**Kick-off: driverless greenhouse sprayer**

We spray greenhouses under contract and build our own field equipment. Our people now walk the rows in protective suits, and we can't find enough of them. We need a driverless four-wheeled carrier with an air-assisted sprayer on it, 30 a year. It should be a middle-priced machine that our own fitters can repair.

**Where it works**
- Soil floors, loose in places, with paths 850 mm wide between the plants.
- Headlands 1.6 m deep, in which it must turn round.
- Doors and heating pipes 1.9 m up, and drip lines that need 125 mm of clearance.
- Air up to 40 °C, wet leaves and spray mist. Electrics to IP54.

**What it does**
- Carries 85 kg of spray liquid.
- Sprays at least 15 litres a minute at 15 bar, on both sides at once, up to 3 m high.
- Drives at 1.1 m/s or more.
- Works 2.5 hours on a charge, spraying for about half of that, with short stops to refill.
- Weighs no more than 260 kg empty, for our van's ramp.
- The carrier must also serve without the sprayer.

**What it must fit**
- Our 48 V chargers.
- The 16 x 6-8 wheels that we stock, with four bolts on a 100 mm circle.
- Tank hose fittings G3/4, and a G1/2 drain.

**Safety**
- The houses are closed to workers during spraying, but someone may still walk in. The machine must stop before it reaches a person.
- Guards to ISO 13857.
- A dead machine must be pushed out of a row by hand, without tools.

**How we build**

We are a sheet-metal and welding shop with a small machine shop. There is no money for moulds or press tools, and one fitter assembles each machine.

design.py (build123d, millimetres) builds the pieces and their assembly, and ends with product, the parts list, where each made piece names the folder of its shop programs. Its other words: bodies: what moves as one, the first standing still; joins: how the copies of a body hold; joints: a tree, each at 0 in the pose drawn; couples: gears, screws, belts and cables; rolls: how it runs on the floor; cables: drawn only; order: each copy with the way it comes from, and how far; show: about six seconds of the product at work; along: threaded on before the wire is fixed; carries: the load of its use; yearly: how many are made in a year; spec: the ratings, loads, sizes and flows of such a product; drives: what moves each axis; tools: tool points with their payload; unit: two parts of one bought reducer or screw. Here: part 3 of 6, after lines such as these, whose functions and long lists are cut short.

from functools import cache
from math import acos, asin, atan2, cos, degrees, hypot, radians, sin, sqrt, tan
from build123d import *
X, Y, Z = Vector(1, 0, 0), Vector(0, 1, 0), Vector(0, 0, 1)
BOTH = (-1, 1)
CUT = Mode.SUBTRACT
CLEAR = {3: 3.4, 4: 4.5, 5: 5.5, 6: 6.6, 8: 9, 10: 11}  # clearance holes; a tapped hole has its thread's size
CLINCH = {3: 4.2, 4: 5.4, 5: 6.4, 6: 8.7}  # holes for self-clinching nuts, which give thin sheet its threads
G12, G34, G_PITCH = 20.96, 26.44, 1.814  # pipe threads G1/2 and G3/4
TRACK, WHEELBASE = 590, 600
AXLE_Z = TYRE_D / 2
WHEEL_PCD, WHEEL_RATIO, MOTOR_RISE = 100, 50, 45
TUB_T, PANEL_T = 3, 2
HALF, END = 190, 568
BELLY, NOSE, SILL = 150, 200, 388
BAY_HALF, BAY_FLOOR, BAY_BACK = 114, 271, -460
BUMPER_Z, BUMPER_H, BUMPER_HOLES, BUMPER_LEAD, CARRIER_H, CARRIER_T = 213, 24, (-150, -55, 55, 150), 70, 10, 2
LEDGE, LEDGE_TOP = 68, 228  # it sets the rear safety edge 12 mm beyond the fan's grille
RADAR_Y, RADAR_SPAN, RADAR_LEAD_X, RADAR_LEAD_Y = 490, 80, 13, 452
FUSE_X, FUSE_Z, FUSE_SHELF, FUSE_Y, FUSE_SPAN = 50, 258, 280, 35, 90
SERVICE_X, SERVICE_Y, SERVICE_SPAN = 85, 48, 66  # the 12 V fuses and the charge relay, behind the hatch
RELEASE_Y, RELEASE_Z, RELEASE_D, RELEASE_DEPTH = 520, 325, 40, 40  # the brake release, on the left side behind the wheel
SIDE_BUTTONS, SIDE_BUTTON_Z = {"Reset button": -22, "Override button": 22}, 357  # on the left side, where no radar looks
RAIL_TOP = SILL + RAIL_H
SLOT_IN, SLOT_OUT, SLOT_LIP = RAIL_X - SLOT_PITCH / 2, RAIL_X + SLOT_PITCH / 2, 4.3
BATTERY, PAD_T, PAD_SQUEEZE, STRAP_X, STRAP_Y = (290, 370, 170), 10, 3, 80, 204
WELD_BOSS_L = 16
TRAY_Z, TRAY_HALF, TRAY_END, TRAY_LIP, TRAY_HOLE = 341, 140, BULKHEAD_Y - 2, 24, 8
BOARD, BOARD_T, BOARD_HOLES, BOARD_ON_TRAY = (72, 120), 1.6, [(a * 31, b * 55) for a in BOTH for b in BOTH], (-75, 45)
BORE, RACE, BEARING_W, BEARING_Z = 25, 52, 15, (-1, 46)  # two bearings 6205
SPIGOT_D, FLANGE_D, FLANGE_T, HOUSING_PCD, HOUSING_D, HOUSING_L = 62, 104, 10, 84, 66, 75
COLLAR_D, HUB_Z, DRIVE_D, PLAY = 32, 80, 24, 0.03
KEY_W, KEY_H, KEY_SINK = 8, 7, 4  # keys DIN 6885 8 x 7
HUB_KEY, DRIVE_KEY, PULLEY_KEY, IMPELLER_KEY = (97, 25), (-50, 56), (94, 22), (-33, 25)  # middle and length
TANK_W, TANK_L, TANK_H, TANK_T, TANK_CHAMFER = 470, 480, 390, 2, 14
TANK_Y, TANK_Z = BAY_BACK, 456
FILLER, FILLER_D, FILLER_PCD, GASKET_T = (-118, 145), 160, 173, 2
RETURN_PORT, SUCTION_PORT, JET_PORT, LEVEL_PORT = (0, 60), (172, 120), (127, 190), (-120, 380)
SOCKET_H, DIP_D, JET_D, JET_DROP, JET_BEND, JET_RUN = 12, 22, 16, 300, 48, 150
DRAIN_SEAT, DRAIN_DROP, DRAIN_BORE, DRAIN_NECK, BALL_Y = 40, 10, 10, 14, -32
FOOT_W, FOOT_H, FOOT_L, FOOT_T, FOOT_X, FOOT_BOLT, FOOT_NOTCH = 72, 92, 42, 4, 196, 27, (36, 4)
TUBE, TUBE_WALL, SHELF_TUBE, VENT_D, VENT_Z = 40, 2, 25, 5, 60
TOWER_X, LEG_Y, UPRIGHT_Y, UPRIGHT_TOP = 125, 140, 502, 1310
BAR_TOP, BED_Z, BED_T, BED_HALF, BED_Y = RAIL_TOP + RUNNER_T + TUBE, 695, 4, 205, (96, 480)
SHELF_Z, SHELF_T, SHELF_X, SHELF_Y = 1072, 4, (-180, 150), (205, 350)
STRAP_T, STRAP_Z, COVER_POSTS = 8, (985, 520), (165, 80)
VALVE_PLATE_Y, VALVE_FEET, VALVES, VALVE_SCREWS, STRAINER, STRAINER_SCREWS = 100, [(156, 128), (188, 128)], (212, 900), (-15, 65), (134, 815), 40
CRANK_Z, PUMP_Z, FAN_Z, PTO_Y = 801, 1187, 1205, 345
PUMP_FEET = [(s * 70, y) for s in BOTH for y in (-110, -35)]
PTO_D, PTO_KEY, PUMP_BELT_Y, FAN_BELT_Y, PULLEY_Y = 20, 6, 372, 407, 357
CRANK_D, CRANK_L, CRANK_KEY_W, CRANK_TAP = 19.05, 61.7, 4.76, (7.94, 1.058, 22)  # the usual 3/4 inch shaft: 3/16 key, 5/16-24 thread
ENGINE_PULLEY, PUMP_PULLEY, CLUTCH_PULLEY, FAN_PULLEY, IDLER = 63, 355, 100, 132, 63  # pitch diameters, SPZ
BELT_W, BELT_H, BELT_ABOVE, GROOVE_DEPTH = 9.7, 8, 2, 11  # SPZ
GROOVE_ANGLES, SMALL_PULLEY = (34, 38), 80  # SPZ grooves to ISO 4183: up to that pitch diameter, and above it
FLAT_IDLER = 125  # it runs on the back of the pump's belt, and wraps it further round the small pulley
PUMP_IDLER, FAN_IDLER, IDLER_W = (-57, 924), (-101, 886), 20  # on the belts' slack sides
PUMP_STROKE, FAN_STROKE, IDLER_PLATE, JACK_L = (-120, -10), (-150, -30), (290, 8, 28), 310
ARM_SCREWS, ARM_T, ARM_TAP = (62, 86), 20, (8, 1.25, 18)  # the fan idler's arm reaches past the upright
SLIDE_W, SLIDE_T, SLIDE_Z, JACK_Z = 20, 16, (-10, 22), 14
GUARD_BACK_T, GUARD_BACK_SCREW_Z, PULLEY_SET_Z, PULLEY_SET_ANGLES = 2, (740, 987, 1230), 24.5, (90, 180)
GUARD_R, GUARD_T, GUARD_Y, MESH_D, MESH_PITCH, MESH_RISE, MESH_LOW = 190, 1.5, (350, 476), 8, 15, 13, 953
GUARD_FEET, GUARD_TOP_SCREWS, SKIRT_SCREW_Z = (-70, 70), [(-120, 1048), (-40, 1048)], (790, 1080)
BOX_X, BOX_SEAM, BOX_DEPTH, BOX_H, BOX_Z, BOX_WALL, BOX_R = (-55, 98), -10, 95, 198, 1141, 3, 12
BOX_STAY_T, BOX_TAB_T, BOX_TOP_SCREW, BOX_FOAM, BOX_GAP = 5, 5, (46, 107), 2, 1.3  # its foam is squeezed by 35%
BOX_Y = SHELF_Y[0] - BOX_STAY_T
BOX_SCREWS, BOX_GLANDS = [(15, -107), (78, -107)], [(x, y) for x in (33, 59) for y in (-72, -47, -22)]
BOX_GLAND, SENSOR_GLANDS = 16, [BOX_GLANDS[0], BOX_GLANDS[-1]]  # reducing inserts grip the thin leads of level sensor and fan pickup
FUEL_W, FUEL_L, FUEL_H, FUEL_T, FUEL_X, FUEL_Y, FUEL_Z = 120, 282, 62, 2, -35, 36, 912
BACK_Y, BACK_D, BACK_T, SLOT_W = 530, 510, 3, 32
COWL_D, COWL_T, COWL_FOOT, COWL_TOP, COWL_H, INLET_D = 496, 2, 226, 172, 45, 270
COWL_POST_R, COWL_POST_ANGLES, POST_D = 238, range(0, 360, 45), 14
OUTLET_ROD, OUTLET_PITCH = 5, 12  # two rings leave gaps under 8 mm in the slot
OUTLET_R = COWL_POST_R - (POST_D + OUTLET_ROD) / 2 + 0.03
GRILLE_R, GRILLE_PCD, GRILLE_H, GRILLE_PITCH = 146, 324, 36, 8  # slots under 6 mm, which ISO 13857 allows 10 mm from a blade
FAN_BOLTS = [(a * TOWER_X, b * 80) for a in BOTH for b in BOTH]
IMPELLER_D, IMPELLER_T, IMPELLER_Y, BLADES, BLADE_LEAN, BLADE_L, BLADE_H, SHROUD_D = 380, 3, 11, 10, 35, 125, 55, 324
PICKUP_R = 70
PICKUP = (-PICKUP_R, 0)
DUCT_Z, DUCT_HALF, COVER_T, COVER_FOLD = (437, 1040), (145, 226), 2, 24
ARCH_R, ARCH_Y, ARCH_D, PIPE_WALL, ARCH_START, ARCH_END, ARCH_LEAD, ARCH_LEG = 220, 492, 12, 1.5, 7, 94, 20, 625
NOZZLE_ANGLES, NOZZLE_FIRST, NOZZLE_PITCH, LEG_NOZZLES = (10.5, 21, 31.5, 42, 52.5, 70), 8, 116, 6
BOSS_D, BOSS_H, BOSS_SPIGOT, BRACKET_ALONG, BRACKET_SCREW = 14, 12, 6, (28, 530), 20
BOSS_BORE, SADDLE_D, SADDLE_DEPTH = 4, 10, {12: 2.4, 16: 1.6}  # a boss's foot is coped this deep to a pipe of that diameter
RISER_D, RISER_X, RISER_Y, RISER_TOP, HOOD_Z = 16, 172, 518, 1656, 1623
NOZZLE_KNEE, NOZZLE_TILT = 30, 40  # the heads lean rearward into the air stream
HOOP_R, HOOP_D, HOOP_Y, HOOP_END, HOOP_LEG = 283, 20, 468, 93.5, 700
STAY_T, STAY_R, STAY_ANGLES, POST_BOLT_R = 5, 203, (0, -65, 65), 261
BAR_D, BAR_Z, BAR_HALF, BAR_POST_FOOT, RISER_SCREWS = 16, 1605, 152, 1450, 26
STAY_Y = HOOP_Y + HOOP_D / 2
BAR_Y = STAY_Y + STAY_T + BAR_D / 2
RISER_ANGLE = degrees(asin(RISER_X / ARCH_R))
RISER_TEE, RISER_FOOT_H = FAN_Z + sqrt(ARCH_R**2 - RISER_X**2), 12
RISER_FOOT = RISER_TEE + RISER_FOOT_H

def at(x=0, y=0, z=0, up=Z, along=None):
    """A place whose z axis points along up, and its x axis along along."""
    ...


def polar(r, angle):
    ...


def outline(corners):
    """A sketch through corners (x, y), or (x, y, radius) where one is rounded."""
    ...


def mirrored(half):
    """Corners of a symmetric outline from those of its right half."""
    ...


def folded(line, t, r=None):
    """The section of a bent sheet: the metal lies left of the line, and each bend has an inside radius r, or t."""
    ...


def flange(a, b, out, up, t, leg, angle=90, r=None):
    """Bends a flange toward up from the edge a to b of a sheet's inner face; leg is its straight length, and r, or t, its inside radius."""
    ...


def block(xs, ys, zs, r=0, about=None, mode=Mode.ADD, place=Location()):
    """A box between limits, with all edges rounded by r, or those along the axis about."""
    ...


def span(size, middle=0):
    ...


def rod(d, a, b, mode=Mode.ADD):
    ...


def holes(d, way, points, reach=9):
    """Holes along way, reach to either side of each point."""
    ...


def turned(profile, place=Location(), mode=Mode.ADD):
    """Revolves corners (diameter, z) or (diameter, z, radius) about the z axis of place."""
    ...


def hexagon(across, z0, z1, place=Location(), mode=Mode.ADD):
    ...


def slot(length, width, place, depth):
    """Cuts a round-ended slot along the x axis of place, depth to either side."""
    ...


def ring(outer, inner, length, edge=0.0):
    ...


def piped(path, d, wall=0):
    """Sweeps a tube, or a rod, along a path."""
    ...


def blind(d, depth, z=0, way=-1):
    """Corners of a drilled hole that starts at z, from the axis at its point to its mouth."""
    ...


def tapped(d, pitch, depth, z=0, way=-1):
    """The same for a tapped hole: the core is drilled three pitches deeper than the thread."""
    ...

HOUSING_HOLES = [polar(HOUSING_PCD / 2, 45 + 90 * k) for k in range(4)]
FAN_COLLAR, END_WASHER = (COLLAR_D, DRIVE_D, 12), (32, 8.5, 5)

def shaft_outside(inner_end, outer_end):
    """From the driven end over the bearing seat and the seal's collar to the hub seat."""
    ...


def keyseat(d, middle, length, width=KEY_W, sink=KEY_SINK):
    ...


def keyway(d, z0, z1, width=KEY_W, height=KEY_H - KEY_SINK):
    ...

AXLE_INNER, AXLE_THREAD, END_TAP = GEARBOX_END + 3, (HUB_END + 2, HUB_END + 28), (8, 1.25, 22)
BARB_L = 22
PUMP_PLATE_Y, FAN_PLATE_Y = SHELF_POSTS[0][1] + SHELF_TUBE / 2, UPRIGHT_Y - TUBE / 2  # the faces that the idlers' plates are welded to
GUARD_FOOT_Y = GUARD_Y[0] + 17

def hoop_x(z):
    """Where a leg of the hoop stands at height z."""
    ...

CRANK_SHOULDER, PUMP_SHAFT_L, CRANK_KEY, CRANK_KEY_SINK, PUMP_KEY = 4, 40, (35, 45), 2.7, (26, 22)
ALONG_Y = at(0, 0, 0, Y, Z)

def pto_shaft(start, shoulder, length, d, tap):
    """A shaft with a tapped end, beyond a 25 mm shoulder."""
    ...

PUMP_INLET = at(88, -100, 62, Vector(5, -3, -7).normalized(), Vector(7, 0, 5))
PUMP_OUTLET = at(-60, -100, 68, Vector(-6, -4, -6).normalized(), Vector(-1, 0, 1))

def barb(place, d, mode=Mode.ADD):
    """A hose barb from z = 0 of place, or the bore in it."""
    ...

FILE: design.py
@cache
def make_pump():
    foot = SHELF_Z - PUMP_Z
    with BuildPart() as pump:
        turned([(0, -135), (90, -135), (132, -120), (132, -20), (70, -10), (70, 0), (0, 0)], ALONG_Y)
        for angle in (0, 120, 240):
            head = at(0, -72, 0, Vector(sin(radians(angle)), 0, cos(radians(angle))), Y)
            block(span(84), span(84), (50, 80), 14, Axis.Z, place=head)
            block(span(60), span(44), (80, 90), 8, Axis.Z, place=head)
            for x in BOTH:
                for y in BOTH:
                    hexagon(12, 80, 86, head * Pos(x * 31, y * 31))
        block((-95, 95), (-125, -20), (foot, foot + 18), 6, Axis.Z)
        block(span(90), (-115, -30), (foot, -50))
        rod(32, PUMP_OUTLET.position, PUMP_INLET.position)  # the two manifolds, and their barbs
        for port, d in ((PUMP_INLET, 25), (PUMP_OUTLET, 19)):
            add(port * Solid.make_sphere(17))
            for mode in (Mode.ADD, CUT):
                barb(port * Pos(0, 0, 20), d, mode)
        rod(26, (-82, -45, 30), (-82, -45, 66))
        rod(26, (-92, -45, 30), (-40, -45, 30))
        turned([(0, -111), (25.2, -111), (25.2, -90), (62, -90), (62, -55), (25.2, -55), (25.2, 0), (0, 0)], ALONG_Y, CUT)
        holes(8, Z, [(x, y, foot) for x, y in PUMP_FEET], 16)
    return pump.part


@cache
def make_oil_glass():
    with BuildPart() as glass:
        turned([(0, 66), (46, 66), (48, 106), (55, 106), (55, 113, 2), (0, 114)], Pos(-82, -45))
    return glass.part


@cache
def make_pump_damper():
    with BuildPart() as damper:
        turned([(0, 90), (30, 90), (30, 116), (66, 120), (66, 165, 25), (0, 165)])
    return damper.part


@cache
def make_pump_shaft():
    with BuildPart() as shaft:
        pto_shaft(-110, PULLEY_Y - PTO_Y, PUMP_SHAFT_L, PTO_D, END_TAP)
        keyseat(PTO_D, *PUMP_KEY, PTO_KEY, 3.5)
        rod(46, (6, 0, -89.8), (6, 0, -55.2))
    return shaft.part


# ---------------------------------------------------------------- belt drive


def groove_angle(pitch_d):
    return GROOVE_ANGLES[abs(pitch_d) > SMALL_PULLEY]


def groove(pitch_d, z):
    """Corners of an SPZ groove at z, toward +z."""
    top, floor = pitch_d + 2 * BELT_ABOVE, BELT_W / 2 - GROOVE_DEPTH * tan(radians(groove_angle(pitch_d) / 2))
    return [(top, z - BELT_W / 2), (top - 2 * GROOVE_DEPTH, z - floor), (top - 2 * GROOVE_DEPTH, z + floor), (top, z + BELT_W / 2)]


ENGINE_PULLEY_L, ENGINE_PULLEY_BORE, CLUTCH_END, CLUTCH_SLEEVE, PUMP_HUB_L, FAN_HUB_END = 24, 34, 71, 28, 30, 110
CARTRIDGE_Y = BACK_Y - STRAP_T
ENGINE_GROOVE, FAN_GROOVE = PUMP_BELT_Y - PULLEY_Y, CARTRIDGE_Y - FAN_BELT_Y
DRUM_Z = PULLEY_Y - PTO_Y + ENGINE_PULLEY_L
ENGINE_NECK, ENGINE_SET_Z = -3, 2
ENGINE_PULLEY_OUTSIDE = [(46, ENGINE_NECK), (46, ENGINE_GROOVE - 8), (ENGINE_PULLEY + 2 * BELT_ABOVE, ENGINE_GROOVE - 8),
                         (ENGINE_PULLEY + 2 * BELT_ABOVE, ENGINE_PULLEY_L)]
FAN_PULLEY_OUTSIDE = [(56, HUB_Z), (56, FAN_GROOVE - 15), (90, FAN_GROOVE - 8), (FAN_PULLEY + 2 * BELT_ABOVE, FAN_GROOVE - 8),
                      (FAN_PULLEY + 2 * BELT_ABOVE, FAN_GROOVE + 8)]
FAN_PULLEY_BORE = [(90, FAN_GROOVE + 8), (90, FAN_GROOVE), (44, FAN_HUB_END), (BORE + 0.6, FAN_HUB_END), (BORE, FAN_HUB_END - 0.3), (BORE, HUB_Z)]


@cache
def make_engine_pulley():
    """Two set screws hold it on the clutch's drum, so that the pump too stands still at idle."""
    with BuildPart() as pulley:
        turned([(ENGINE_PULLEY_BORE, ENGINE_NECK), *ENGINE_PULLEY_OUTSIDE, (ENGINE_PULLEY_BORE, ENGINE_PULLEY_L)])
        turned(groove(ENGINE_PULLEY, ENGINE_GROOVE), mode=CUT)
        for angle in PULLEY_SET_ANGLES:
            rod(5, (0, 0, ENGINE_SET_Z), (*polar(24, angle), ENGINE_SET_Z), CUT)
    return pulley.part


@cache
def make_fan_pulley():
    """Dished, so that its belt runs over the end of the engine's shaft."""
    with BuildPart() as pulley:
        turned(FAN_PULLEY_OUTSIDE + FAN_PULLEY_BORE)
        turned(groove(FAN_PULLEY, FAN_GROOVE), mode=CUT)
        keyway(BORE, HUB_Z, FAN_HUB_END)
    return pulley.part


@cache
def make_clutch():
    """The keyed sleeve with its shoes, from the engine's face."""
    shoes = DRUM_Z + 3, DRUM_Z + 15
    with BuildPart() as clutch:
        turned([(CRANK_D, CRANK_SHOULDER), (CLUTCH_SLEEVE, CRANK_SHOULDER), (CLUTCH_SLEEVE, shoes[0]), (100, shoes[0]),
                (100, shoes[1]), (CLUTCH_SLEEVE, shoes[1]), (CLUTCH_SLEEVE, CLUTCH_END), (CRANK_D, CLUTCH_END)])
        keyway(CRANK_D, CRANK_SHOULDER, CLUTCH_END, CRANK_KEY_W, CRANK_KEY_W - CRANK_KEY_SINK)
    return clutch.part


@cache
def make_clutch_drum():
    start, z, top = PULLEY_Y - PTO_Y + ENGINE_NECK, FAN_BELT_Y - PTO_Y, CLUTCH_PULLEY + 2 * BELT_ABOVE
    hub, bore = ENGINE_PULLEY_BORE - PLAY, CLUTCH_SLEEVE + 0.1
    with BuildPart() as drum:
        turned([(bore, start), (hub, start), (hub, DRUM_Z), (108, DRUM_Z), (108, z - 8), (top, z - 8),
                *groove(CLUTCH_PULLEY, z), (top, z + 8), (bore, z + 8)])
        rod(100, (0, 0, DRUM_Z + 2.8), (0, 0, DRUM_Z + 15.2), CUT)
    return drum.part


@cache
def make_pump_pulley():
    z, top = ENGINE_GROOVE, PUMP_PULLEY + 2 * BELT_ABOVE
    with BuildPart() as pulley:
        turned([(PTO_D, 0), (48, 0), (48, z - 4), (top - 34, z - 4), (top - 34, z - 8), (top, z - 8),
                *groove(PUMP_PULLEY, z), (top, z + 8), (top - 34, z + 8), (top - 34, z + 4),
                (48, z + 4), (48, PUMP_HUB_L), (PTO_D, PUMP_HUB_L)])
        holes(100, Z, [(*polar(106, 72 * k), z) for k in range(5)])
        keyway(PTO_D, 0, PUMP_HUB_L, PTO_KEY, 2.5)
        for angle in PULLEY_SET_ANGLES:  # set screws leave the shaft's end bare, for the belts to pass
            rod(6, (0, 0, PULLEY_SET_Z), (*polar(25, angle), PULLEY_SET_Z), CUT)
    return pulley.part


@cache
def make_idler_wheel():
    top = IDLER + 2 * BELT_ABOVE
    with BuildPart() as wheel:
        turned([(17.1, -8), (top, -8), *groove(IDLER, 0), (top, 8), (17.1, 8)])
    return wheel.part


@cache
def make_flat_idler():
    with BuildPart() as wheel:
        turned([(17.1, -8), (48, -8), (48, -2), (FLAT_IDLER - 10, -2), (FLAT_IDLER - 10, -8), (FLAT_IDLER, -8),
                (FLAT_IDLER, 8), (FLAT_IDLER - 10, 8), (FLAT_IDLER - 10, 2), (48, 2), (48, 8), (17.1, 8)])
    return wheel.part


@cache
def make_idler_core():
    w = IDLER_W / 2
    with BuildPart() as core:
        turned([(8.4, -w), (22, -w), (22, -8.1), (17, -8.1), (17, 8.1), (22, 8.1), (22, w), (8.4, w)])
    return core.part


GUARD_BACK_Y = UPRIGHT_Y - TUBE / 2 - WELD_BOSS_L - GUARD_BACK_T
PUMP_STUD = (22, 8.5, PUMP_BELT_Y - IDLER_W / 2 - PUMP_PLATE_Y - IDLER_PLATE[1])
ARM_L = FAN_PLATE_Y - IDLER_PLATE[1] - FAN_BELT_Y - IDLER_W / 2
PILLARS = {"Cowl post": (POST_D, SLOT_W, 6, 1), "Stay pillar": (POST_D, BACK_Y - STAY_Y - STAY_T, 6, 2),
           "Hoop lug": (POST_D, CARTRIDGE_Y - STAY_Y, 6, 1),
           "Weld boss": (POST_D, WELD_BOSS_L, 6, 0)}  # across, long, thread, blind holes (0: tapped through)
PILLAR_TAPS = {6: (6, 1, 14)}

@cache
def make_pillar(name):
    d, length, thread, ends = PILLARS[name]
    if not ends:
        return ring(d, thread, length)
    far = tapped(*PILLAR_TAPS[thread], length)[::-1] if ends == 2 else [(0, length)]
    with BuildPart() as pillar:
        turned([*tapped(*PILLAR_TAPS[thread], 0, 1), (d, 0), (d, length), *far])
    return pillar.part


@cache
def make_pump_idler_stud():
    return ring(*PUMP_STUD, 0.3)


ARM_FOOT, ARM_HOLES = (ARM_SCREWS[0] - 10, ARM_SCREWS[1] + 10), [(0, 0, 1), *[(x, ARM_L, -1) for x in ARM_SCREWS]]  # x, y and way of each


@cache
def make_fan_idler_arm():
    """From the idler's boss rearward to its foot on the plate, which stands through the guard's back."""
    heel, toe = ARM_FOOT
    with BuildPart() as arm:
        corners = [(-12, 0, 3), (14, 0, 6), (toe, 28, 6), (toe, ARM_L, 2), (heel, ARM_L, 2), (heel, ARM_L - 14, 6), (-12, 28, 6)]
        extrude(outline(corners), ARM_T / 2, both=True)
        for x, y, way in ARM_HOLES:
            turned([*tapped(*ARM_TAP, 0, 1), (0, 0)], at(x, y, 0, Y * way), CUT)
    return arm.part


def belt_section(angle):
    """A belt's flanks close as it bends round a small pulley."""
    foot = BELT_W / 2 - BELT_H * tan(radians(angle / 2))
    return outline([(BELT_ABOVE, -BELT_W / 2), (BELT_ABOVE, BELT_W / 2), (BELT_ABOVE - BELT_H, foot), (BELT_ABOVE - BELT_H, -foot)])


@cache
def make_belt(wheels):
    """An SPZ belt round wheels (x, y, pitch diameter), which follow one another anticlockwise. One on its back has a negative diameter."""
    pairs = list(zip(wheels, [*wheels[1:], wheels[0]]))
    normals = [degrees(atan2(b[1] - a[1], b[0] - a[0]) - acos((a[2] - b[2]) / 2 / hypot(b[0] - a[0], b[1] - a[1]))) for a, b in pairs]
    on = lambda wheel, angle: Vector(wheel[:2]) + Vector(polar(wheel[2] / 2, angle))
    with BuildPart() as belt:
        for (a, b), angle, after in zip(pairs, normals, [*normals[1:], normals[0]]):
            out, run = Vector(polar(1, angle)), on(b, angle) - on(a, angle)
            extrude(Plane(on(a, angle), out, out.cross(Z)) * belt_section(GROOVE_ANGLES[1]), run.length, dir=run.normalized())
            way, section = 1 if b[2] > 0 else -1, belt_section(groove_angle(b[2]))
            revolve(Plane(on(b, angle), out, out.cross(Z)) * section, Axis(Vector(b[:2]), Z * way), way * (after - angle) % 360)
    return belt.part


PUMP_BELT = ((0, 0, ENGINE_PULLEY), (0, PUMP_Z - CRANK_Z, PUMP_PULLEY), (PUMP_IDLER[0], PUMP_IDLER[1] - CRANK_Z, -FLAT_IDLER - 2 * BELT_ABOVE))
FAN_BELT = ((0, 0, CLUTCH_PULLEY), (0, FAN_Z - CRANK_Z, FAN_PULLEY), (FAN_IDLER[0], FAN_IDLER[1] - CRANK_Z, IDLER))
STUD_SLOT = 24


def mesh_rows():
    """The guard's perforation, row by row about the pump's axis. ISO 13857 allows round holes of 8 mm 5 mm from a pulley; here it is 14."""
    edge, rows = GUARD_R - 14, []
    for k in range(int((MESH_LOW - PUMP_Z) / MESH_RISE), int(edge / MESH_RISE) + 1):
        row = [((i + k % 2 / 2) * MESH_PITCH, k * MESH_RISE) for i in range(-12, 13)]
        rows.append([(x, y) for x, y in row if hypot(x, max(y, 0)) < edge - 3 * (y < 0) and hypot(x, y) > 32
                     and all(hypot(x - a, y + PUMP_Z - b) > 14 for a, b in GUARD_TOP_SCREWS)])
    return rows


@cache
def make_guard_sheet():
    """Seen from the front, about the pump's axis; its flanges point rearward, to -z."""
    t = GUARD_T
    r, side, low = GUARD_R - t - 0.3, GUARD_R - 3 * t, BED_Z - PUMP_Z + 2 * t
    with BuildPart() as guard:
        with BuildSketch():
            with BuildLine():
                knee = sqrt(r**2 - side**2)
                Polyline((-side, knee), (-side, low), (side, low), (side, knee))
                ThreePointArc((side, knee), (0, r), (-side, knee))
            make_face()
        extrude(amount=-t)
        flange((-100, low, -t), (100, low, -t), -Y, -Z, t, 24)
        for s in BOTH:
            for z in SKIRT_SCREW_Z:
                flange(*[(s * side, y, -t) for y in span(140, z - PUMP_Z)], X * s, -Z, t, 18)
        holes(34, Z, [(0, 0), (0, CRANK_Z - PUMP_Z)])
        slot(PUMP_STROKE[1] - PUMP_STROKE[0] + STUD_SLOT, STUD_SLOT, at(sum(PUMP_STROKE) / 2, PUMP_IDLER[1] - PUMP_Z), 2)
        holes(CLEAR[6], Z, [(x, z - PUMP_Z) for x, z in GUARD_TOP_SCREWS])
        holes(CLEAR[6], Y, [(x, low, GUARD_Y[0] - GUARD_FOOT_Y) for x in GUARD_FEET], 4)
        holes(CLINCH[4], X, [(s * GUARD_R, z - PUMP_Z, -13) for s in BOTH for z in SKIRT_SCREW_Z], 4)
        holes(MESH_D, Z, [p for row in mesh_rows() for p in row], 2)
    return guard.part


@cache
def make_guard_back():
    """One half of the guard's back, about the pump's axis. The fan idler's arm passes through a slot, which its plate covers."""
    r, low = GUARD_R - 2 * GUARD_T, BED_Z + 1 - PUMP_Z
    with BuildPart() as back:
        with BuildSketch():
            with BuildLine():
                Polyline((0.5, r), (0.5, low), (r, low), (r, 0))
                RadiusArc((r, 0), (0.5, r), 0.5 - r)
            make_face()
        extrude(amount=GUARD_BACK_T / 2, both=True)
        holes(HOUSING_D + 4, Z, [(0, FAN_Z - PUMP_Z)])
        holes(CLEAR[6], Z, [(TOWER_X, z - PUMP_Z) for z in GUARD_BACK_SCREW_Z])
        block(span(2 * (3 - FAN_STROKE[0] - ARM_FOOT[0])), span(STUD_SLOT, FAN_IDLER[1] - PUMP_Z), span(GUARD_BACK_T), 3, Axis.Z, CUT)
    return back.part


@cache
def make_guard_skirt():
    with BuildPart() as skirt:
        with BuildSketch():
            for r, mode in ((GUARD_R, Mode.ADD), (GUARD_R - GUARD_T, CUT)):
                with BuildLine():
                    Polyline((-r, 0), (-r, BED_Z - PUMP_Z), (r, BED_Z - PUMP_Z), (r, 0))
                    ThreePointArc((r, 0), (0, r), (-r, 0))
                make_face(mode=mode)
        extrude(amount=GUARD_Y[0] - GUARD_Y[1])
        holes(CLEAR[4], X, [(s * GUARD_R, z - PUMP_Z, -13) for s in BOTH for z in SKIRT_SCREW_Z], 4)
    return skirt.part


# ---------------------------------------------------------------- valves and control box


SURPLUS, STIRRING, INLET = at(-34, -50, 0, -X, Z), at(0, -78, 18, -Y, Z), at(-74, -58, 60, -X, Z)  # where the barbs start
METER, METER_Z, SECTION_Z = (8, -40), (-46, -24), -72  # the meter lies behind the return and the jet, and counts only what is sprayed
SECTIONS, SOLENOIDS = [at(METER[0], y, SECTION_Z - 1, -Z) for y in (-20, -54)], [(-28, -86, -32), (-38, -17, -32)]
STRAINER_KNEE, STRAINER_STUB = Vector(-16, -58, 56), 12  # its inlet has a thread G3/4
STRAINER_IN, STRAINER_OUT = at(*(STRAINER_KNEE - Y * 17), -Y, Z), at(-14, -18, 26, Z, -X)
SUCTION_BORE, SUCTION_BALL, SUCTION_ENDS = 19, 30, (-30, 20)


@cache
def make_valve_block():
    with BuildPart() as valves:
        block(span(44), (-72, 0), (METER_Z[1], 96), 5)
        for z in (-10, 28, 82):
            block(span(52), (-76, -2), span(5, z), 5, Axis.Z)
        block((-40, 30), (-76, -6), (94, 138), 10)
        block((-44, 34), (-80, -2), (120, 127), 10, Axis.Z)
        block((-30, 22), (-68, -12), (136, 150), 6, Axis.Z)
        for x in (-34, -15, 5, 24):
            hexagon(8, 127, 132, Pos(x, -74))
        barb(SURPLUS, 19)
        barb(STIRRING, 14)
        for x, y, z in SOLENOIDS:
            rod(28, (x, y, z), (x, y, z + 56), CUT)
        rod(16, (4, -62, 0), (4, -32, 0), CUT)
        rod(16, (4, -58, 0), (4, -58, 110), CUT)
        rod(14, (4, -58, 60), (-22, -58, 60), CUT)
        rod(14, (4, -50, 0), (SURPLUS * Pos(0, 0, BARB_L)).position, CUT)
        rod(14, (*METER, 0), (*METER, METER_Z[1]), CUT)
        barb(STIRRING, 14, CUT)
        holes(6, Y, [(0, 0, z) for z in VALVE_SCREWS], 9)
    return valves.part


@cache
def make_section_block():
    """The two section valves, below the flow meter; their solenoids stand on its posts."""
    top = METER_Z[0]
    gallery = (top + SECTION_Z) / 2
    with BuildPart() as valves:
        block((-34, 24), (-76, -2), (SECTION_Z, top), 4, Axis.Z)
        for x, y, z in SOLENOIDS:
            block(span(16, x + 12), span(14, y + 8), (top, z + 6), 3, Axis.Z)
            rod(28, (x, y, z), (x, y, z + 56), CUT)
        for port in SECTIONS:
            barb(port, 10)
            rod(6, (port.position.X, port.position.Y, gallery), (port * Pos(0, 0, BARB_L)).position, CUT)
        rod(12, (METER[0], -58, gallery), (METER[0], -16, gallery), CUT)
        rod(14, (*METER, gallery), (*METER, top), CUT)
    return valves.part


@cache
def make_regulator_motor():
    with BuildPart() as motor:
        block((-27, 20), (-65, -15), (150, 213), 6)
    return motor.part


@cache
def make_regulator_cap():
    with BuildPart() as cap:
        rod(26, (-3, -40, 213), (-3, -40, 218))
    return cap.part


@cache
def make_valve_inlet():
    with BuildPart() as inlet:
        hexagon(28, -16, -4, INLET)
        turned([(0, -52), (24, -52), (24, 0), (19, 0), (19, BARB_L), (0, BARB_L)], INLET)
        turned([(0, -52), (14, -52), (14, BARB_L), (0, BARB_L)], INLET, CUT)
    return inlet.part


@cache
def make_flow_meter():
    with BuildPart() as meter:
        rod(28, (*METER, METER_Z[0]), (*METER, METER_Z[1]))
        block((METER[0], METER[0] + 22), span(14, METER[1]), span(14, sum(METER_Z) / 2), 3, Axis.X)
        rod(14, (*METER, METER_Z[0]), (*METER, METER_Z[1]), CUT)
    return meter.part


@cache
def make_solenoid():
    with BuildPart() as coil:
        turned([(0, 0), (28, 0), (28, 48, 2), (9, 48), (9, 54), (0, 54)])
    return coil.part


@cache
def make_pressure_sensor():
    with BuildPart() as sensor:
        hexagon(19, 0, 8)
        rod(17, (0, 0, 0), (0, 0, 30))
    return sensor.part


@cache
def make_strainer():
    """Its inlet turns forward over the tank, and carries the suction valve."""
    foot = Vector(STRAINER_KNEE.X, STRAINER_KNEE.Y, 0)
    with BuildPart() as strainer:
        block(span(64), (-72, 0), span(50), 8, Axis.Y)
        turned([(0, -20), (66, -20), (66, -40), (60, -42), (54, -112, 8), (0, -112)], Pos(0, -38))
        turned([(0, 0), (31, 0), (31, STRAINER_KNEE.Z + 14), (0, STRAINER_KNEE.Z + 14)], Pos(foot))
        for d, mode in ((G34, Mode.ADD), (SUCTION_BORE, CUT)):
            rod(d, STRAINER_KNEE, (STRAINER_IN * Pos(0, 0, STRAINER_STUB)).position, mode)
            barb(STRAINER_OUT, 25, mode)
        rod(22, foot - Z * 10, STRAINER_KNEE + Z * 11, CUT)
        turned([(0, 12), (48, 12), (48, -100), (0, -100)], Pos(0, -38), CUT)
        holes(6, Y, [(s * STRAINER_SCREWS / 2, 0, 0) for s in BOTH], 9)
    return strainer.part


@cache
def make_suction_valve():
    """It shuts the tank off while the strainer is open. z runs from the ball's middle toward the tank; the stem stands along +x."""
    outlet, inlet = SUCTION_ENDS
    with BuildPart() as valve:
        turned([(0, outlet), (31, outlet), (31, -15), (36, -12), (36, 12), (31, 15), (31, inlet), (25, inlet), (25, inlet + BARB_L), (0, inlet + BARB_L)])
        hexagon(32, outlet, -17, Rot(0, 0, 30))
        rod(16, (0, 0, 0), (22, 0, 0))
        rod(G34, (0, 0, outlet), (0, 0, outlet + STRAINER_STUB + 1), CUT)
        Hole(SUCTION_BORE / 2)
        add(Solid.make_sphere(SUCTION_BALL / 2 + 0.05), mode=CUT)
        rod(8.1, (0, 0, 0), (22, 0, 0), CUT)
    return valve.part


@cache
def make_suction_ball():
    with BuildPart() as ball:
        Sphere(SUCTION_BALL / 2)
        rod(8, (0, 0, 0), (30, 0, 0))
        hexagon(10, 30, 35, at(0, 0, 0, X))  # the handle's nut
        Hole(SUCTION_BORE / 2)
    return ball.part


@cache
def make_suction_handle():
    with BuildPart() as handle:
        rod(16, (22.2, 0, 0), (32, 0, 0))
        block((24, 38), span(6), span(44), 2)
        rod(8, (22, 0, 0), (30, 0, 0), CUT)
        rod(13, (30, 0, 0), (38, 0, 0), CUT)
    return handle.part


BOX_EARS = [(-BOX_DEPTH + 28, s * (BOX_H / 2 + 7)) for s in BOTH]
BOX_RIM = (-BOX_DEPTH - 3, 0), span(BOX_H + 6)
BOX_BOARD_X = BOX_X[1] - BOX_WALL - 7
BOX_BOARD_HOLES = [(x - BOX_DEPTH / 2, y + 15) for x, y in BOARD_HOLES]


def box_half(side):
    """The control box's shell on that side of its seam, with its rim and two ears."""
    (x0, x1), w = BOX_X, BOX_WALL
    block(BOX_X, (-BOX_DEPTH, 0), span(BOX_H), BOX_R)
    block(span(6, BOX_SEAM), *BOX_RIM, BOX_R, Axis.X)
    for y, z in BOX_EARS:
        block((BOX_SEAM - 4, BOX_SEAM + 10), span(14, y), span(18, z), 3, Axis.X)
    block((x0 + w, x1 - w), (w - BOX_DEPTH, -w), span(BOX_H - 2 * w), BOX_R - w, mode=CUT)
    block((BOX_SEAM, BOX_SEAM - side * 200), span(300), span(300), mode=CUT)


@cache
def make_control_box():
    with BuildPart() as box:
        box_half(1)
        block((BOX_SCREWS[0][0] - 9, BOX_SCREWS[1][0] + 8), (-BOX_TAB_T, 0), (BOX_SCREWS[0][1] - 8, 10 - BOX_H / 2), 4, Axis.Y)
        block(span(26, BOX_TOP_SCREW[0]), (-BOX_TAB_T, 0), (BOX_H / 2 - 10, BOX_TOP_SCREW[1] + 8), 4, Axis.Y)
        block((BOX_X[0] + BOX_WALL, BOX_X[1] - BOX_WALL), (BOX_WALL - BOX_DEPTH, -BOX_WALL), span(BOX_H - 2 * BOX_WALL), BOX_R - BOX_WALL, mode=CUT)
        for y, z in BOX_BOARD_HOLES:
            rod(7, (BOX_BOARD_X, y, z), (BOX_X[1] - 2, y, z))
        holes(2.4, X, [(BOX_BOARD_X, y, z) for y, z in BOX_BOARD_HOLES], 8.4)
        holes(3.4, X, [(BOX_SEAM, y, z) for y, z in BOX_EARS], 11)
        holes(CLEAR[5], Y, [(x, 0, z) for x, z in (*BOX_SCREWS, BOX_TOP_SCREW)])
        holes(BOX_GLAND + 0.4, Z, [(x, y, -BOX_H / 2) for x, y in BOX_GLANDS])
    return box.part


@cache
def make_control_lid():
    with BuildPart() as lid:
        box_half(-1)
        block((BOX_SEAM - BOX_GAP, BOX_SEAM), *BOX_RIM, mode=CUT)  # room for the gasket; the ears are its stops
        holes(CLEAR[4], X, [(BOX_SEAM, y, z) for y, z in BOX_EARS])
    return lid.part


@cache
def make_box_gasket():
    with BuildPart() as gasket:
        block(*BOX_RIM, (0, BOX_FOAM), BOX_R, Axis.Z)
        block((BOX_WALL - BOX_DEPTH, -BOX_WALL), span(BOX_H - 2 * BOX_WALL), (0, BOX_FOAM), BOX_R - BOX_WALL, Axis.Z, CUT)
    return gasket.part


@cache
def make_box_stay():
    """Clamped between the control box and the shelf's flange, it holds the box's top."""
    ((x0, low), (x1, _)), (x, top) = BOX_SCREWS, BOX_TOP_SCREW
    with BuildPart() as stay:
        corners = [(x0 - 9, low - 26, 3), (x1 + 9, low - 26, 3), (x1 + 9, low + 30, 20),
                   (x + 12, top + 9, 6), (x - 12, top + 9, 6), (x0 - 9, low + 30, 20)]
        extrude(outline(corners), -BOX_STAY_T)
        holes(CLEAR[5], Z, BOX_SCREWS)
        holes(5, Z, [BOX_TOP_SCREW])
    return stay.part


# ---------------------------------------------------------------- blower, seen from the rear about the fan's axis; z runs rearward


def from_top(r, angle):
    return r * sin(radians(angle)), r * cos(radians(angle))


def on_leg(along, out=0.0):
    """A point beside the right leg of the nozzle arch, along from where the leg starts."""
    return Vector(from_top(ARCH_R + out, ARCH_END)) + Vector(from_top(along, ARCH_END + 90))


BRACKET_HOLES = [[(s * on_leg(u, -BRACKET_SCREW).X, on_leg(u, -BRACKET_SCREW).Y) for s in BOTH] for u in BRACKET_ALONG]
COWL_POST_HOLES = [from_top(COWL_POST_R, a) for a in COWL_POST_ANGLES]
STAY_HOLES = [from_top(STAY_R, a) for a in STAY_ANGLES]
COVER_HOLES = [(s * x, z - FAN_Z) for x, z in zip(COVER_POSTS, STRAP_Z) for s in BOTH]
GRILLE_HOLES = [polar(GRILLE_PCD / 2, 90 * k) for k in range(4)]
FAN_INNER, FAN_OUTER = BEARING_Z[0] - FAN_COLLAR[2] - 38, FAN_HUB_END - 2
FAN_SHAFT_OUTSIDE = shaft_outside(FAN_INNER, FAN_OUTER)


@cache
def make_bearing_plate():
    (x, y), e = FAN_BOLTS[-1], 14
    quarter = [(88, 0, 20), (x + e + 6, y - e, 8), (x + e, y + e + 2, 12), (x - 20, y + e, 8)]
    half = [(x, -y, r) for x, y, r in quarter[:0:-1]] + quarter
    with BuildPart() as plate:
        extrude(outline([(0, -58, 30), *half, (0, 58, 30), *[(-x, y, r) for x, y, r in half[::-1]]]), STRAP_T)
        holes(SPIGOT_D + 0.3, Z, [(0, 0)])
        holes(CLEAR[8], Z, FAN_BOLTS)
        holes(8, Z, [*HOUSING_HOLES, PICKUP])  # M8, and M8 x 1 for the pickup
    return plate.part


@cache
def make_back_plate():
    with BuildPart() as plate:
        with BuildSketch():
            Circle(BACK_D / 2)
            Circle(FLANGE_D / 2, mode=CUT)
        extrude(amount=BACK_T)
        holes(CLEAR[8], Z, [*FAN_BOLTS, PICKUP])
        holes(CLEAR[6], Z, COWL_POST_HOLES + STAY_HOLES)
        holes(CLINCH[5], Z, BRACKET_HOLES[0])
    return plate.part


@cache
def make_pickup():
    with BuildPart() as sensor:
        rod(8, (0, 0, -24), (0, 0, STRAP_T + IMPELLER_Y - 2))
        hexagon(13, -4, 0)
    return sensor.part


@cache
def make_fan_shaft():
    with BuildPart() as shaft:
        turned([*tapped(*END_TAP, FAN_INNER, 1), *FAN_SHAFT_OUTSIDE, *tapped(*END_TAP, FAN_OUTER)[::-1]])
        keyseat(BORE, *PULLEY_KEY)
        keyseat(DRIVE_D, *IMPELLER_KEY)
    return shaft.part


@cache
def make_fan_collar():
    return ring(*FAN_COLLAR, 0.3)


IMPELLER_HUB_Y = -STRAP_T - BEARING_Z[0] + FAN_COLLAR[2]
IMPELLER_HUB_OUTSIDE = [(80, IMPELLER_HUB_Y), (80, IMPELLER_Y), (50, IMPELLER_Y), (50, IMPELLER_HUB_Y + 39), (48, IMPELLER_HUB_Y + 40)]


@cache
def make_impeller_hub():
    z0, z1 = IMPELLER_HUB_OUTSIDE[0][1], IMPELLER_HUB_OUTSIDE[-1][1]
    with BuildPart() as hub:
        turned([(DRIVE_D, z0), *IMPELLER_HUB_OUTSIDE, (DRIVE_D, z1)])
        keyway(DRIVE_D, z0, z1)
    return hub.part


@cache
def make_impeller_disc():
    with BuildPart() as disc:
        add(ring(IMPELLER_D, 50.2, IMPELLER_T))
        holes(12, Z, [(0, s * PICKUP_R) for s in BOTH])  # seen by the speed pickup
    return disc.part


@cache
def make_impeller_ring():
    """Ties the blades' free edges together."""
    return ring(SHROUD_D, INLET_D, IMPELLER_T)


@cache
def make_outlet_ring():
    with BuildPart() as hoop:
        Torus(OUTLET_R, OUTLET_ROD / 2)
    return hoop.part


@cache
def make_blade():
    """x runs inward from its tip, y up from the disc."""
    with BuildPart() as blade:
        extrude(outline([(0, 0), (BLADE_L, 0), (BLADE_L - 14, BLADE_H, 8), (28, BLADE_H, 8), (0, BLADE_H - 20, 4)]), IMPELLER_T / 2, both=True)
    return blade.part


COWL_LINE = [(INLET_D / 2, COWL_H), (COWL_TOP, COWL_H), (COWL_FOOT, 0), (COWL_D / 2, 0)]


@cache
def make_cowl():
    with BuildPart() as cowl:
        revolve(Plane.XZ * folded(COWL_LINE, COWL_T, 3 * COWL_T), Axis.Z)
        holes(CLINCH[5], Z, [(x, y, COWL_H) for x, y in GRILLE_HOLES], 3)
    return cowl.part


@cache
def make_grille():
    eye, knee, rim = Vector(25, GRILLE_H - 1), Vector(121, GRILLE_H - 8), Vector(GRILLE_R, 1.5)
    spoke = outline([(p.X, p.Y) for p in (eye, knee, rim, rim - X * 3, knee - Vector(1, 3), eye - Y * 3)])
    rings = []
    for a, b in ((eye, knee), (knee, rim)):
        count = round((b - a).length / GRILLE_PITCH)
        rings += [a + (b - a) * (k + 1) / count for k in range(count)]
    with BuildPart() as grille:
        turned([(0, GRILLE_H - 4), (54, GRILLE_H - 4), (54, GRILLE_H), (0, GRILLE_H)])
        turned([(2 * GRILLE_R - 6, 0), (2 * GRILLE_R + 5, 0), (2 * GRILLE_R + 5, 3), (2 * GRILLE_R - 6, 3)])
        for k in range(4):
            block((GRILLE_R - 1, GRILLE_PCD / 2 + 9), span(20), (0, 3), 9, Axis.Z, place=Rot(0, 0, 90 * k))
        extrude([(Rot(0, 0, 45 * k) * (Plane.XZ.offset(y) * spoke)).face() for k in range(8) for y in ((0,) if k % 2 else (-6, 6))], 1.2, both=True)
        with BuildSketch(Plane.XZ.rotated((0, 0, 22.5))):
            with Locations(*rings[:-1]):
                RegularPolygon(1.3, 6)
        revolve(axis=Axis.Z)
        holes(CLEAR[5], Z, GRILLE_HOLES)
    return grille.part


def duct_corners(inset=0):
    return [(x - inset, z - FAN_Z) for x, z in zip(DUCT_HALF, DUCT_Z)]


@cache
def make_duct_back():
    with BuildPart() as sheet:
        extrude(outline(mirrored([(*c, 4) for c in duct_corners()])), BACK_T)
        holes(BACK_D + 1, Z, [(0, 0)])
        holes(CLEAR[6], Z, COVER_HOLES)
        holes(CLINCH[5], Z, BRACKET_HOLES[1])
    return sheet.part


@cache
def make_rear_cover():
    """Its folded sides turn the air forward onto the lower nozzles."""
    low, high = duct_corners(COVER_FOLD)
    with BuildPart() as cover:
        extrude(outline(mirrored([low, high])), COVER_T)
        for s in BOTH:
            a, b = Vector(s * low[0], low[1]), Vector(s * high[0], high[1])
            flange(a, b, (b - a).cross(Z).normalized() * s, -Z, COVER_T, 29, 45)
        holes(COWL_D + 1, Z, [(0, 0)])
    return cover.part


# ---------------------------------------------------------------- nozzle arch and hoop, seen from the front about the fan's axis; z runs forward


def nozzle_stations(hand):
    """Each nozzle's place on the pipe's centre line, and the way that it points."""
    stations = [(Vector(from_top(ARCH_R, a)), a)
                for a in NOZZLE_ANGLES] + [(on_leg(NOZZLE_FIRST + k * NOZZLE_PITCH), ARCH_END) for k in range(LEG_NOZZLES)]
    return [(Vector(hand * p.X, p.Y), Vector(from_top(1, hand * a))) for p, a in stations]


def arch_ends(hand):
    """The pipe's top and bottom end, each with the way out of it."""
    start, way = Vector(from_top(ARCH_R, hand * ARCH_START)), Vector(from_top(1, hand * (ARCH_START - 90)))
    foot = on_leg(ARCH_LEG)
    return (start + way * ARCH_LEAD, way), (Vector(hand * foot.X, foot.Y), Vector(from_top(1, hand * (ARCH_END + 90))))


@cache
def make_manifold(hand):
    (top, _), (foot, _) = arch_ends(hand)
    arc = [from_top(ARCH_R, hand * a) for a in (ARCH_START, 45, ARCH_END)]
    with BuildPart() as pipe:
        with BuildLine() as path:
            Line(top, arc[0])
            ThreePointArc(*arc)
            Line(arc[2], foot)
        piped(path.wire(), ARCH_D, PIPE_WALL)
        tee = Vector(from_top(ARCH_R, hand * RISER_ANGLE))
        add([Solid.make_cylinder(BOSS_BORE / 2, ARCH_D, Plane(p, z_dir=way)) for p, way in [*nozzle_stations(hand), (tee, -Z)]], mode=CUT)
    return pipe.part


BOSS_OUTSIDE, BOSS_TAP = [(BOSS_SPIGOT, -1.4), (BOSS_SPIGOT, 0), (BOSS_D - 3, 0), (BOSS_D, 1.5), (BOSS_D, BOSS_H)], (10, 1, 7)  # M10 x 1


def boss_body(outside):
    d, pitch, depth = BOSS_TAP
    turned([(BOSS_BORE, outside[0][1]), *outside, (d, BOSS_H), (d, BOSS_H - depth), (d - pitch, BOSS_H - depth), (d - pitch, 2.5), (BOSS_BORE, 2.5)])


@cache
def make_boss():
    """For the end of a pipe."""
    with BuildPart() as boss:
        boss_body(BOSS_OUTSIDE)
    return boss.part


def saddle_outside(pipe):
    return [(SADDLE_D, -SADDLE_DEPTH[pipe]), (SADDLE_D, 0.5), (BOSS_D, 2.5), (BOSS_D, BOSS_H)]


@cache
def make_saddle_boss(pipe):
    """For the side of a pipe, which runs along x; a pin through both bores holds it square while it is welded."""
    with BuildPart() as boss:
        boss_body(saddle_outside(pipe))
        holes(pipe, X, [(0, 0, -pipe / 2)])
    return boss.part


PLUG_OUTSIDE = [(ARCH_D - 2 * PIPE_WALL - 0.2, -3), (ARCH_D - 2 * PIPE_WALL - 0.2, 0), (ARCH_D, 0), (ARCH_D, 2.5)]


@cache
def make_pipe_plug():
    with BuildPart() as plug:
        turned([(0, PLUG_OUTSIDE[0][1]), *PLUG_OUTSIDE, (0, PLUG_OUTSIDE[-1][1])])
    return plug.part


@cache
def make_pipe_bracket():
    """About the pipe's centre line: x points outward and z rearward."""
    side, back = -ARCH_D / 2, BACK_Y - ARCH_Y
    with BuildPart() as bracket:
        extrude(Plane.XZ * folded([(side, -6), (side, back), (-BRACKET_SCREW - 8, back)], PANEL_T), 8, both=True)
        holes(CLEAR[5], Z, [(-BRACKET_SCREW, 0, back)], 3)
    return bracket.part


@cache
def make_nozzle():
    """Hollow-cone swivel nozzle with its tap; the tap's lever is on +x, and the head leans the other way."""
    head = at(0, 0, NOZZLE_KNEE, Vector(-sin(radians(NOZZLE_TILT)), 0, cos(radians(NOZZLE_TILT))), Y)
    with BuildPart() as nozzle:
        turned([(0, -6), (10, -6), (10, 0), (11, 0), (11, 9), (13, 11), (13, 23), (11, 25), (11, NOZZLE_KNEE), (0, NOZZLE_KNEE)])
        hexagon(13, 0, 5)
        rod(12, (0, -7, NOZZLE_KNEE), (0, 7, NOZZLE_KNEE))
        turned([(0, 0), (10, 0), (10, 5), (16, 5), (16, 11), (11, 14), (0, 14)], head)
        block((6, 9.4), span(7), (11, 30), 3, Axis.X)
        rod(11, (0, 0, 17), (9.4, 0, 17))
        rod(4, (0, 0, -6), (0, 0, NOZZLE_KNEE + 2.5), CUT)
        turned([(0, 0), (3.6, 0), (3.6, 11), (1.5, 11), (1.5, 14), (0, 14)], head, CUT)
    return nozzle.part


@cache
def make_hooded_nozzle():
    """Swivel nozzle, tipped 25 degrees toward +x, in a wind hood."""
    head = at(0, 0, 3, Vector(sin(radians(25)), 0, cos(radians(25))))
    with BuildPart() as nozzle:
        turned([(0, -6), (10, -6), (10, 0), (13, 0), (13, 8), (0, 8)])
        turned([(0, 3), (18, 3), (27, 9), (32, 39, 1), (27, 39), (23, 14), (0, 14)], head)
        rod(4, (0, 0, -6), (0, 0, 7), CUT)
        turned([(0, 1), (2, 1), (2, 15), (0, 15)], head, CUT)
    return nozzle.part


STUB_D, STUB_COPE, STUB_SINK = 8, 1.4, 3.5  # how deep it is coped, and how far it stands in the foot
STUB_L, RISER_BORE = RISER_Y - ARCH_Y - (ARCH_D + RISER_D) / 2 + STUB_SINK, RISER_D - 2 * PIPE_WALL
RISER_FOOT_OUTSIDE = [(RISER_D - 2, -10), (RISER_D, -9), (RISER_D, RISER_FOOT_H), (RISER_BORE - 0.2, RISER_FOOT_H), (RISER_BORE - 0.2, RISER_FOOT_H + 3)]
RISER_FOOT_BORE = (8, RISER_FOOT_H + 7)


@cache
def make_riser_stub():
    """Coped to a manifold, which runs along x, and welded between it and its riser's foot: the back plate leaves no room there for a spanner."""
    with BuildPart() as stub:
        rod(STUB_D, (0, 0, -STUB_COPE), (0, 0, STUB_L))
        Hole(BOSS_BORE / 2)
        holes(ARCH_D, X, [(0, 0, -ARCH_D / 2)])
    return stub.part


@cache
def make_riser_foot():
    """The stub comes in from +x."""
    with BuildPart() as foot:
        turned([(0, RISER_FOOT_OUTSIDE[0][1]), *RISER_FOOT_OUTSIDE, *blind(*RISER_FOOT_BORE, RISER_FOOT_OUTSIDE[-1][1])[::-1]])
        rod(STUB_D + 0.1, (0, 0, 0), (RISER_D, 0, 0), CUT)
    return foot.part


@cache
def make_riser():
    with BuildPart() as riser:
        add(ring(RISER_D, RISER_BORE, RISER_TOP - RISER_FOOT))
        holes(BOSS_BORE, X, [(RISER_D / 2, 0, HOOD_Z - RISER_FOOT)], 4)
    return riser.part


HOOP_KNEES = [Vector(from_top(HOOP_R, s * HOOP_END)) for s in BOTH]
HOOP_DOWN = [Vector(from_top(1, s * (HOOP_END + 90))) for s in BOTH]
HOOP_FEET = [knee + down * HOOP_LEG for knee, down in zip(HOOP_KNEES, HOOP_DOWN)]


@cache
def make_hoop():
    with BuildPart() as hoop:
        with BuildLine() as path:
            Line(HOOP_FEET[0], HOOP_KNEES[0])
            ThreePointArc(HOOP_KNEES[0], (0, HOOP_R), HOOP_KNEES[1])
            Line(HOOP_KNEES[1], HOOP_FEET[1])
        piped(path.wire(), HOOP_D, PIPE_WALL)
    return hoop.part


@cache
def make_stay(top):
    """x runs outward from its screw; the top stay also carries the crossbar's post."""
    reach = HOOP_R - STAY_R
    with BuildPart() as stay:
        half = [(-11, 11, 10), (reach - 28, 11, 40), (reach - 6, 22, 2), (reach + 3, 22, 2)]
        extrude(outline([*half, *[(x, -y, r) for x, y, r in half[::-1]]]), STAY_T)
        holes(CLEAR[6], Z, [(0, 0)] + [(POST_BOLT_R - STAY_R, 0)] * top)
    return stay.part


@cache
def make_bar_post():
    length = BAR_Z - BAR_POST_FOOT
    with BuildPart() as post:
        rod(BAR_D, (0, 0, 0), (0, 0, length - BAR_D / 4))
        holes(BAR_D, X, [(0, 0, length)])
        holes(CLEAR[6], Y, [(0, 0, FAN_Z + POST_BOLT_R - BAR_POST_FOOT)])
    return post.part


@cache
def make_crossbar():
    return ring(BAR_D, BAR_D - 2 * PIPE_WALL, 2 * BAR_HALF)


@cache
def make_bar_plate():
    with BuildPart() as plate:
        extrude(outline([(-46, -7, 2), (-24, -12, 20), (26, -12, 11), (26, 12, 11), (-24, 12, 20), (-46, 7, 2)]), STAY_T)
        holes(CLEAR[5], Z, [(s * RISER_SCREWS / 2, 0) for s in BOTH])
    return plate.part


CLAMP_HALF = RISER_Y - BAR_Y - BAR_D / 2 - STAY_T


@cache
def make_riser_clamp():
    with BuildPart() as clamp:
        block(span(40), span(20), (0.6, CLAMP_HALF), 4, Axis.Z)
        holes(RISER_D, Y, [(0, 0, 0)], 12)
        holes(CLEAR[5], Z, [(s * RISER_SCREWS / 2, 0) for s in BOTH], 20)
    return clamp.part


# ---------------------------------------------------------------- where everything stands

CORNERS = {"front left": (-1, -1), "front right": (1, -1), "rear left": (-1, 1), "rear right": (1, 1)}  # left is -x

WHEELS = [at(a * HALF, b * WHEELBASE / 2, AXLE_Z, X * a, Vector(0, *polar(1, 90 - b * (90 - MOTOR_RISE)))) for a, b in CORNERS.values()]
FAN_CARTRIDGE = at(0, CARTRIDGE_Y, FAN_Z, -Y)
CARTRIDGES = [*WHEELS, FAN_CARTRIDGE]
HOUSINGS = [*[p * Rot(0, 0, -MOTOR_RISE) for p in WHEELS], FAN_CARTRIDGE]
NOSE_PANEL, TAIL_PANEL = PANELS = [at(0, s * END, 0, Y * s, X * -s) for s in BOTH]
BAY_WALL = at(0, BAY_BACK, 0, -Y)
FUSE_PLACE = Pos(0, END - FUSE_Y, FUSE_SHELF) * Rot(0, 0, 90)
CHARGE_RELAY, FUSE_BLOCK = (Pos(s * SERVICE_X, END - SERVICE_Y, FUSE_SHELF) for s in BOTH)
RELEASE, BUTTONS = at(-HALF, RELEASE_Y, RELEASE_Z, -X, -Z), [at(-HALF, y, SIDE_BUTTON_Z, -X) for y in SIDE_BUTTONS.values()]
BUMPERS = [p * Pos(0, BUMPER_Z, PANEL_T + out) for p, out in zip(PANELS, (0, LEDGE))]
RADARS = [at(0, s * RADAR_Y, NOSE, -Z, Y * s) for s in BOTH]
TANK = Pos(0, TANK_Y, TANK_Z)
TANK_TOP = TANK * Pos(0, 0, TANK_H)
NECK_PLACE = TANK_TOP * Pos(*FILLER, 1.7)
BALL = TANK * at(0, BALL_Y, -DRAIN_DROP, -Y, Z)
FOOT_PLACES = [Pos(s * FOOT_X, TANK_Y + TANK_L * back, RAIL_TOP) * Rot(0, 0, 180 * back) for back in (0, 1) for s in BOTH]
FOOT_BOLTS = [(s * x, y) for y in (TANK_Y - FOOT_BOLT, TANK_Y + TANK_L + FOOT_BOLT) for s in BOTH for x in (SLOT_IN, SLOT_OUT)]
ENGINE, PUMP = Pos(0, PTO_Y, CRANK_Z), Pos(0, PTO_Y, PUMP_Z)
FUEL = Pos(FUEL_X, FUEL_Y, FUEL_Z)
STRAINER_PLACE = Pos(STRAINER[0], VALVE_PLATE_Y, STRAINER[1])
SUCTION_VALVE = STRAINER_PLACE * STRAINER_IN * Pos(0, 0, -SUCTION_ENDS[0])
VALVE_SET, BOX = Pos(VALVES[0], VALVE_PLATE_Y, VALVES[1]), Pos(0, BOX_Y, BOX_Z)
BLOWER, ARCH, GUARD = at(0, BACK_Y, FAN_Z, Y, -X), at(0, ARCH_Y, FAN_Z, -Y), at(0, GUARD_Y[0], PUMP_Z, -Y)
COWL = BLOWER * Pos(0, 0, BACK_T + SLOT_W)
IDLERS = [at(x, y, z, Y) for (x, z), y in ((PUMP_IDLER, PUMP_BELT_Y), (FAN_IDLER, FAN_BELT_Y))]
SLIDES = [Pos(PUMP_IDLER[0], PUMP_PLATE_Y - SLIDE_T / 2, PUMP_IDLER[1]), Pos(FAN_IDLER[0] + ARM_SCREWS[0], FAN_PLATE_Y + SLIDE_T / 2, FAN_IDLER[1])]
JACKS = [at(s * (TOWER_X + tube / 2), p.position.Y, p.position.Z + JACK_Z, X * s)  # each on the side that its belt pulls away from
         for s, tube, p in zip((1, -1), (SHELF_TUBE, TUBE), SLIDES)]
STAYS = [at(x, STAY_Y, FAN_Z + z, Y, Vector(x, 0, z)) for x, z in STAY_HOLES]
BOX_BOARD = BOX * at(BOX_BOARD_X, -BOX_DEPTH / 2, 15, -X, -Y)
TRAY_BOARD = Pos(*BOARD_ON_TRAY, TRAY_Z + 5)
STRAP_FEET = [Pos(a * STRAP_X, b * STRAP_Y, BELLY + TUB_T) for a in BOTH for b in BOTH]
GUARD_BACK_SCREWS = [at(s * TOWER_X, GUARD_BACK_Y, z, -Y) for s in BOTH for z in GUARD_BACK_SCREW_Z]
JET_BOSS = TANK_TOP * at(JET_PORT[0] - JET_BEND - JET_RUN + 1, JET_PORT[1], -JET_DROP - JET_BEND, -X)
LUGS = [(s * hoop_x(z), z) for z in STRAP_Z for s in BOTH]
SOCKETS = {"Supply socket": "Supply plug", "Socket": "Module plug", "Charging socket": "Charging cap"}
FLIP = Rot(180, 0, 0)


def lifted(places, z, flip=False):
    return [p * Pos(0, 0, z) * (FLIP if flip else Location()) for p in places]


def pattern(place, points, z=0, flip=False):
    return lifted([place * Pos(*p) for p in points], z, flip)


def key_place(place, d, middle, sink=KEY_SINK):
    return place * at(d / 2 - sink, 0, middle, X, Z)


def boss_places(hand):
    """On one manifold: its nozzles' bosses, then the inlet's."""
    foot, way = arch_ends(hand)[1]
    nozzles = [ARCH * at(*(p + way * ARCH_D / 2), way, Z) for p, way in nozzle_stations(hand)]
    return [*nozzles, ARCH * at(*foot, way, Z)]
